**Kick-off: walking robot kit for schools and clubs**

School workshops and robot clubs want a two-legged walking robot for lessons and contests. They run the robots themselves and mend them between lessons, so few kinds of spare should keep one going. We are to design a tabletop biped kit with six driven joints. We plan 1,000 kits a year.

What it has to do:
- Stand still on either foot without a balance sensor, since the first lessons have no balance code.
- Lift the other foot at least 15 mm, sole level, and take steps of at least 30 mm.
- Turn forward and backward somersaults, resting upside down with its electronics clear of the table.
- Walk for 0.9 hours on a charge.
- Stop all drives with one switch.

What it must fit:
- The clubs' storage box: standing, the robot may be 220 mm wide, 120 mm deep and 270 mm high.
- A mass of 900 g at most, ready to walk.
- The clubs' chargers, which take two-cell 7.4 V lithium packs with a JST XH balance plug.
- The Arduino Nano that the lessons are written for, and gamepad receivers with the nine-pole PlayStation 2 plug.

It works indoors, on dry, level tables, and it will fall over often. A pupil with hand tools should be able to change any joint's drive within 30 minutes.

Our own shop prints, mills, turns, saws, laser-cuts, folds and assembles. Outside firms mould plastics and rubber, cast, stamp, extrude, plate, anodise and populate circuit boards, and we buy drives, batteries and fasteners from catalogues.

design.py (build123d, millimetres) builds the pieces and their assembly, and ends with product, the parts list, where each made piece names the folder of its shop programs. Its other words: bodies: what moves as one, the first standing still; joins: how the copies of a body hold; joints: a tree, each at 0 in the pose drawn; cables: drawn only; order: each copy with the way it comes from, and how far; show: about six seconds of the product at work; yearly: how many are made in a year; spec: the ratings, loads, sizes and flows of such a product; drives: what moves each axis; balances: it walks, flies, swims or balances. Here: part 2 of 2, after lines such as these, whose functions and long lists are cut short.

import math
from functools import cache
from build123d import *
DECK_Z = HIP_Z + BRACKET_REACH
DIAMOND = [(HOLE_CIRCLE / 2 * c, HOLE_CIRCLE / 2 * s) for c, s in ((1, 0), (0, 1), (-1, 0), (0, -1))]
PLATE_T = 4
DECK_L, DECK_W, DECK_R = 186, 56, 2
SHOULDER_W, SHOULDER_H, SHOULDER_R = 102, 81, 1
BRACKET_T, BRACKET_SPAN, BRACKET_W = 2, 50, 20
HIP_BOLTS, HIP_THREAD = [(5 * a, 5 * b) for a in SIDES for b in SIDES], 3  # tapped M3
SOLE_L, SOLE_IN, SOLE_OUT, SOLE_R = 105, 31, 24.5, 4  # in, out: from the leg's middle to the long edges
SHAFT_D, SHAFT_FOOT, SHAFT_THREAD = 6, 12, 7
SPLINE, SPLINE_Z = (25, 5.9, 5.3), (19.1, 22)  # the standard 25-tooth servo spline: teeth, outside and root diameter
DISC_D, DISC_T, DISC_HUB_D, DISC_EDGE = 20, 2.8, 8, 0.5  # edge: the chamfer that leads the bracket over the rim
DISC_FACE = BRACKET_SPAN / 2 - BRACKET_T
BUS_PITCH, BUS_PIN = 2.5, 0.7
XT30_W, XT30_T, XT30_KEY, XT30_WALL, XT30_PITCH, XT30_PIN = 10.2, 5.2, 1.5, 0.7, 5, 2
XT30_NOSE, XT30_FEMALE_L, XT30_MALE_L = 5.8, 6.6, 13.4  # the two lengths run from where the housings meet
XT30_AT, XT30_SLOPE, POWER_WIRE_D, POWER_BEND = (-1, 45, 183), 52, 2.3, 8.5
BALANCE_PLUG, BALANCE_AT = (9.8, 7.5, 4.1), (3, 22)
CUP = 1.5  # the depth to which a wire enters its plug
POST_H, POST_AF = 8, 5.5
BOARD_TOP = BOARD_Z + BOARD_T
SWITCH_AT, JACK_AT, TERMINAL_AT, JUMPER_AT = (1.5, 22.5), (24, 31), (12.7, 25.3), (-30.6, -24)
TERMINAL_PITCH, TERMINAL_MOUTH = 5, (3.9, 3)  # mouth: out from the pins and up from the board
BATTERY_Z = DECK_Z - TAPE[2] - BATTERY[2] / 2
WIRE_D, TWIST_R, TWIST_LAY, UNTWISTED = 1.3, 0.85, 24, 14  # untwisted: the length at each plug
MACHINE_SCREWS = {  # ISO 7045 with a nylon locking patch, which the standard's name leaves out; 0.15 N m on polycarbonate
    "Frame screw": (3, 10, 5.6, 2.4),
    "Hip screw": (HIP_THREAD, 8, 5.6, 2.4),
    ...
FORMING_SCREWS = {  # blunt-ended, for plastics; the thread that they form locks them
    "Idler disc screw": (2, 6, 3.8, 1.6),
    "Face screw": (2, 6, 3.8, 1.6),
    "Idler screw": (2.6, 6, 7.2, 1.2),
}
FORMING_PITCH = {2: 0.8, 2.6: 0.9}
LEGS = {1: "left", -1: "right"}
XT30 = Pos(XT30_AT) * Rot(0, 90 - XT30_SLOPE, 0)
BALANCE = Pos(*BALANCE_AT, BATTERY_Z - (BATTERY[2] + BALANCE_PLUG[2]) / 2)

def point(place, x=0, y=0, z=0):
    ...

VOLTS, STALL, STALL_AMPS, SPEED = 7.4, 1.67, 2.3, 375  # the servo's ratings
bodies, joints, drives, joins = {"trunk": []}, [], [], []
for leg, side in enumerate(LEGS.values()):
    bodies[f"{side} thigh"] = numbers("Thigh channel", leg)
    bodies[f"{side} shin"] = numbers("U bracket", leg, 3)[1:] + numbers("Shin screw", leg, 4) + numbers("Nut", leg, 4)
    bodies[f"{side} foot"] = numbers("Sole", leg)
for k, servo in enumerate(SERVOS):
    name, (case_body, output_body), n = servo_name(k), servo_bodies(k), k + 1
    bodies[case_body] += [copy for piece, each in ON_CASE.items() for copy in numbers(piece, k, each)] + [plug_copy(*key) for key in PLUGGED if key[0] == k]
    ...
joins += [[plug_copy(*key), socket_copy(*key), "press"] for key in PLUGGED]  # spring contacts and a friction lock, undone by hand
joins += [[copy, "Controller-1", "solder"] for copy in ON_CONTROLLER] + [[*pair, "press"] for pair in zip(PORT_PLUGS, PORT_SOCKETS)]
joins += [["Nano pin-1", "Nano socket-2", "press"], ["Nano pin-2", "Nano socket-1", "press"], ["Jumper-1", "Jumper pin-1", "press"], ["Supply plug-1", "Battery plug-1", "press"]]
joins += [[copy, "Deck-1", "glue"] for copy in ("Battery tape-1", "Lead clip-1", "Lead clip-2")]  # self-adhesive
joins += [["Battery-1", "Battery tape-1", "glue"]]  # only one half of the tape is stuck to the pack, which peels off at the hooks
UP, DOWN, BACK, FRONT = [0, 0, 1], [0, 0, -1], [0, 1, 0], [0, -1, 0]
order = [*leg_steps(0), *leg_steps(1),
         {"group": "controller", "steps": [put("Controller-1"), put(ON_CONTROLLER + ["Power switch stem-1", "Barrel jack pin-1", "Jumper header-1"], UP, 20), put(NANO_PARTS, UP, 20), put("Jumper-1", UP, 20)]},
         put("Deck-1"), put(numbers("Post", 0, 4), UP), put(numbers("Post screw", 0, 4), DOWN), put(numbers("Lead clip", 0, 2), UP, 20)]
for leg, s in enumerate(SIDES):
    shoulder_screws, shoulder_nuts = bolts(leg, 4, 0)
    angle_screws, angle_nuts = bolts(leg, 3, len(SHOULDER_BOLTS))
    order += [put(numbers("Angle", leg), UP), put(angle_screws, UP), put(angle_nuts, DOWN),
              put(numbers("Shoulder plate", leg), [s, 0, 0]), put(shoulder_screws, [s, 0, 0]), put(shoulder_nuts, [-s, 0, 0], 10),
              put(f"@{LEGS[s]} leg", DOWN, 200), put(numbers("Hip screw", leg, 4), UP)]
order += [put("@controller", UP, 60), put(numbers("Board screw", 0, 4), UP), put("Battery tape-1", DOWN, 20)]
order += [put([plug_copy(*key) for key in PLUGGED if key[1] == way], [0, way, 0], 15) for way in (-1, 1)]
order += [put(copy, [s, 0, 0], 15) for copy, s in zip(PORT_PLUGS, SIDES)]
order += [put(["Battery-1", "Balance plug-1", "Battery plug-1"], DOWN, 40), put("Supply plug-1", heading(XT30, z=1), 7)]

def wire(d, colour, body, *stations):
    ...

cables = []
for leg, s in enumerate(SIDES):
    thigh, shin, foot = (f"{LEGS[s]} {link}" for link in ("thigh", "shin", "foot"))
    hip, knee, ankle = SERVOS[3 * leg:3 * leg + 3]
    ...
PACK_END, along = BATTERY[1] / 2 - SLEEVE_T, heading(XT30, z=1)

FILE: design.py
for colour, s in (("red", 1), ("black", -1)):
    pole = s * XT30_PITCH / 2
    x, _, z = point(XT30, pole, 0, -XT30_FEMALE_L - POWER_BEND)
    cables.append(wire(POWER_WIRE_D, colour, "trunk", ([x, PACK_END, z], BACK), ([x, XT30_AT[1] - POWER_BEND, z], BACK),
                       (point(XT30, pole, 0, -XT30_FEMALE_L), along), (point(XT30, pole, 0, CUP - XT30_FEMALE_L), along)))
    x, z = TERMINAL_AT[0] + s * TERMINAL_PITCH / 2, BOARD_TOP + TERMINAL_MOUTH[1]
    cables.append(wire(POWER_WIRE_D, colour, "trunk", (point(XT30, pole, 0, XT30_MALE_L - CUP), along), (point(XT30, pole, 0, XT30_MALE_L), along),
                       ([x, XT30_AT[1] - POWER_BEND, z], FRONT), ([x, TERMINAL_AT[1] + TERMINAL_MOUTH[0], z], FRONT)))
for colour, k in (("black", -1), ("white", 0), ("red", 1)):  # the balance lead turns under the pack
    x, y, z = point(BALANCE, k * BUS_PITCH, BALANCE_PLUG[1] / 2 - CUP)
    r = (BATTERY_Z - z) / 2
    cables.append(wire(WIRE_D, colour, "trunk", ([x, PACK_END, BATTERY_Z], BACK), ([x, PACK_END + r, z + r], DOWN), ([x, PACK_END, z], FRONT), ([x, y, z], FRONT)))


def pose(left, right, seconds):
    """Hip and knee of each leg; the ankles keep the soles level."""
    move = {}
    for side, (hip, knee) in zip(LEGS.values(), (left, right)):
        move |= {f"{side} hip": hip, f"{side} knee": knee, f"{side} ankle": -hip - knee}
    return {"move": move, "seconds": seconds}


def made(folder, material, finish, **more):
    return {"folder": folder, "material": material, "finish": finish, **more}


def bought(name, material, finish, grams, **more):
    return {"bought": name, "material": material, "finish": finish, "grams": grams, **more}


def thread(male, d, pitch, start, end, at=(0, 0)):
    return {"male": male, "d": d, "pitch": pitch, "from": [*at, start], "to": [*at, end]}


def forming_screw(name, head, finish):
    d, length, head_d, head_h = FORMING_SCREWS[name]
    grams = round(0.0045 * (d**2 * length + head_d**2 * head_h), 2)
    return bought(f"thread-forming screw for plastics {d} x {length}, {head} head", "steel", finish, grams, threads=[thread(True, d, -FORMING_PITCH[d], 0, -length)])


ANODISED, SHEET_ALLOY = "black anodised", "aluminium 5052-H32"
SERVO = (f"twin-shaft serial bus servo 40 x 20 x 36, 52 g, metal gears, {VOLTS} V, {STALL} N m and {STALL_AMPS} A stalled, {SPEED} deg/s, 240 deg, "
         "backlash 0.5 deg at most, with over-current and over-temperature cut-out")
PACK = "lithium polymer pack 2S, 7.4 V, 1500 mAh, 15 C, with protection board and its thermistor, XT30 lead and JST XH balance lead"
NANO_UNIT, HEADER = "Arduino Nano v3 module, 5 V", "pin header 1 x 3, 2.54 mm"
SWITCH, JACK = "PCB latching push switch 8.5 x 8.5, self-locking", "DC board socket 5.5 x 2.1 with riveted centre pin, 24 V 2.5 A"
STRAIGHT, LIFTED, REACHING, TRAILING = (0, 0), (28, -66), (36, -52), (10, -60)

product = {
    "name": "Six-servo cross-foot biped walking robot",
    "yearly": 1000,
    "pieces": {
        "Deck": made("deck", "polycarbonate", "black plastic"),
        "Shoulder plate": made("shoulder_plate", "polycarbonate", "black plastic"),
        "Angle": made("angle", SHEET_ALLOY, ANODISED),
        "U bracket": made("u_bracket", SHEET_ALLOY, ANODISED, threads=[thread(False, HIP_THREAD, 0.5, 0, BRACKET_T, at) for at in HIP_BOLTS]),
        "Thigh channel": made("thigh_channel", SHEET_ALLOY, ANODISED),
        "Sole": made("sole", SHEET_ALLOY, ANODISED),
        "Controller": made("controller", "FR4", "black"),
        "Servo case": bought(SERVO, "PA6-GF30", "black plastic", 49.4),
        "Servo output": bought(SERVO, "steel", "steel", 1.8, threads=[thread(False, 3, 0.5, SPLINE_Z[1], SPLINE_Z[1] - SHAFT_THREAD)]),
        "Servo socket": bought(SERVO, "nylon, tinned brass", "white plastic", 0.4),
        "Drive disc": bought("servo disc 20 mm, aluminium, push fit on the 25-tooth spline, 4 x M2 on a 14 mm circle", "aluminium 6061-T6", ANODISED, 2.2,
                             threads=[thread(False, 2, 0.4, DISC_FACE, DISC_FACE - DISC_T, at) for at in DIAMOND]),
        "Idler disc": bought("servo idler disc 20 mm, acetal, for a 6 mm boss, 4 pilots on a 14 mm circle", "acetal (POM)", "black plastic", 1.1),
        **{name: {"bought": f"ISO7045 M{d}x{length}", "finish": "nickel"} for name, (d, length, *_) in MACHINE_SCREWS.items()},
        **{name: forming_screw(name, "pan", "nickel") for name in ("Idler disc screw", "Face screw")},
        "Idler screw": forming_screw("Idler screw", "wafer", "blackened steel"),
        "Nut": {"bought": "ISO4032 M3", "finish": "nickel"},
        "Post": bought("hexagon standoff M3 x 8, female-female, 5.5 across flats, brass", "brass", "brass", 1.41, threads=[thread(False, 3, 0.5, end, POST_H / 2) for end in (0, POST_H)]),
        "Bus socket": bought("board socket, 3 poles, 2.5 mm, side entry (Molex 5268), tinned legs", "nylon, tinned brass", "white plastic", 0.4),
        "Bus plug": bought("crimp plug, 3 poles, 2.5 mm, keyed (Molex 5264)", "nylon", "white plastic", 0.3),
        "Gamepad socket": bought("PlayStation 2 controller socket, 9 poles, upright", "PBT, tinned brass", "#2c2d30 plastic", 6),
        "Nano socket": bought("low-profile pin socket 1 x 15, 2.54 mm, 7.1 high", "PBT, tinned brass", "black plastic", 1),
        "Nano board": bought(NANO_UNIT, "FR4", "#3c4234 plastic", 4),
        "Nano pin": bought(NANO_UNIT, "brass", "tin", 0.04),
        "Nano USB port": bought(NANO_UNIT, "steel", "nickel", 0.8),
        "Nano chip": bought(NANO_UNIT, "epoxy", "black plastic", 0.2),
        "Nano button": bought(NANO_UNIT, "steel", "nickel", 0.2),
        "Nano small part": bought(NANO_UNIT, "ceramic", "tin", 0.01),
        "Power switch": bought(SWITCH, "PA66, tinned brass", "#55585c plastic", 0.97),
        "Power switch stem": bought(SWITCH, "acetal", "dark grey plastic", 0.13),
        "Barrel jack": bought(JACK, "PBT, tinned brass", "black plastic", 1.25),
        "Barrel jack pin": bought(JACK, "brass", "brass", 0.4),
        "Jumper header": bought(HEADER, "PBT", "black plastic", 0.08),
        "Jumper pin": bought(HEADER, "brass", "brass", 0.04),
        "Jumper": bought("jumper cap, 2.54 mm", "PBT", "red plastic", 0.1),
        "Lead clip": bought("self-adhesive cable clip 10 x 10, for 3 to 3.5 mm", "nylon", "black plastic", 0.2),
        "Battery tape": bought("self-adhesive hook-and-loop tape 25 x 50", "nylon", "black plastic", 1),
        "Battery": bought(PACK, "PVC sleeve", "#303134 plastic", 88),
        "Battery plug": bought(PACK, "nylon, gilded brass", "yellow plastic", 1),
        "Balance plug": bought(PACK, "nylon, tinned brass", "white plastic", 0.3),
        "Supply plug": bought("XT30 male plug, keyed, 15 A, on 18 AWG leads with ferrules", "nylon, gilded brass", "yellow plastic", 1),
    },
    "bodies": bodies,
    "joins": joins,
    "joints": joints,
    "drives": drives,
    "balances": True,  # it lifts its feet; the fingers under its middle keep it up, not a sensor
    "order": order,
    "cables": cables,
    "show": [pose(LIFTED, STRAIGHT, 0.5), pose(REACHING, (-6, 0), 0.5), pose((9, 0), (-9, 0), 0.5),
             pose((4, 0), TRAILING, 0.5), pose((-4, 0), REACHING, 0.6), pose((-9, 0), (9, 0), 0.5),
             pose(TRAILING, (4, 0), 0.5), pose((88, -88), STRAIGHT, 1), pose(LIFTED, STRAIGHT, 0.8), pose(STRAIGHT, STRAIGHT, 0.6)],
    "spec": {"size": [DECK_L + 2 * (PLATE_T + MACHINE_SCREWS["Frame screw"][3]), SOLE_L, DECK_Z + SHOULDER_H], "volts": VOLTS, "run_hours": 0.9,
             "loads": [{"joint": drive["joint"], "newton_metres": STALL} for drive in drives],
             "grams": 825},
}
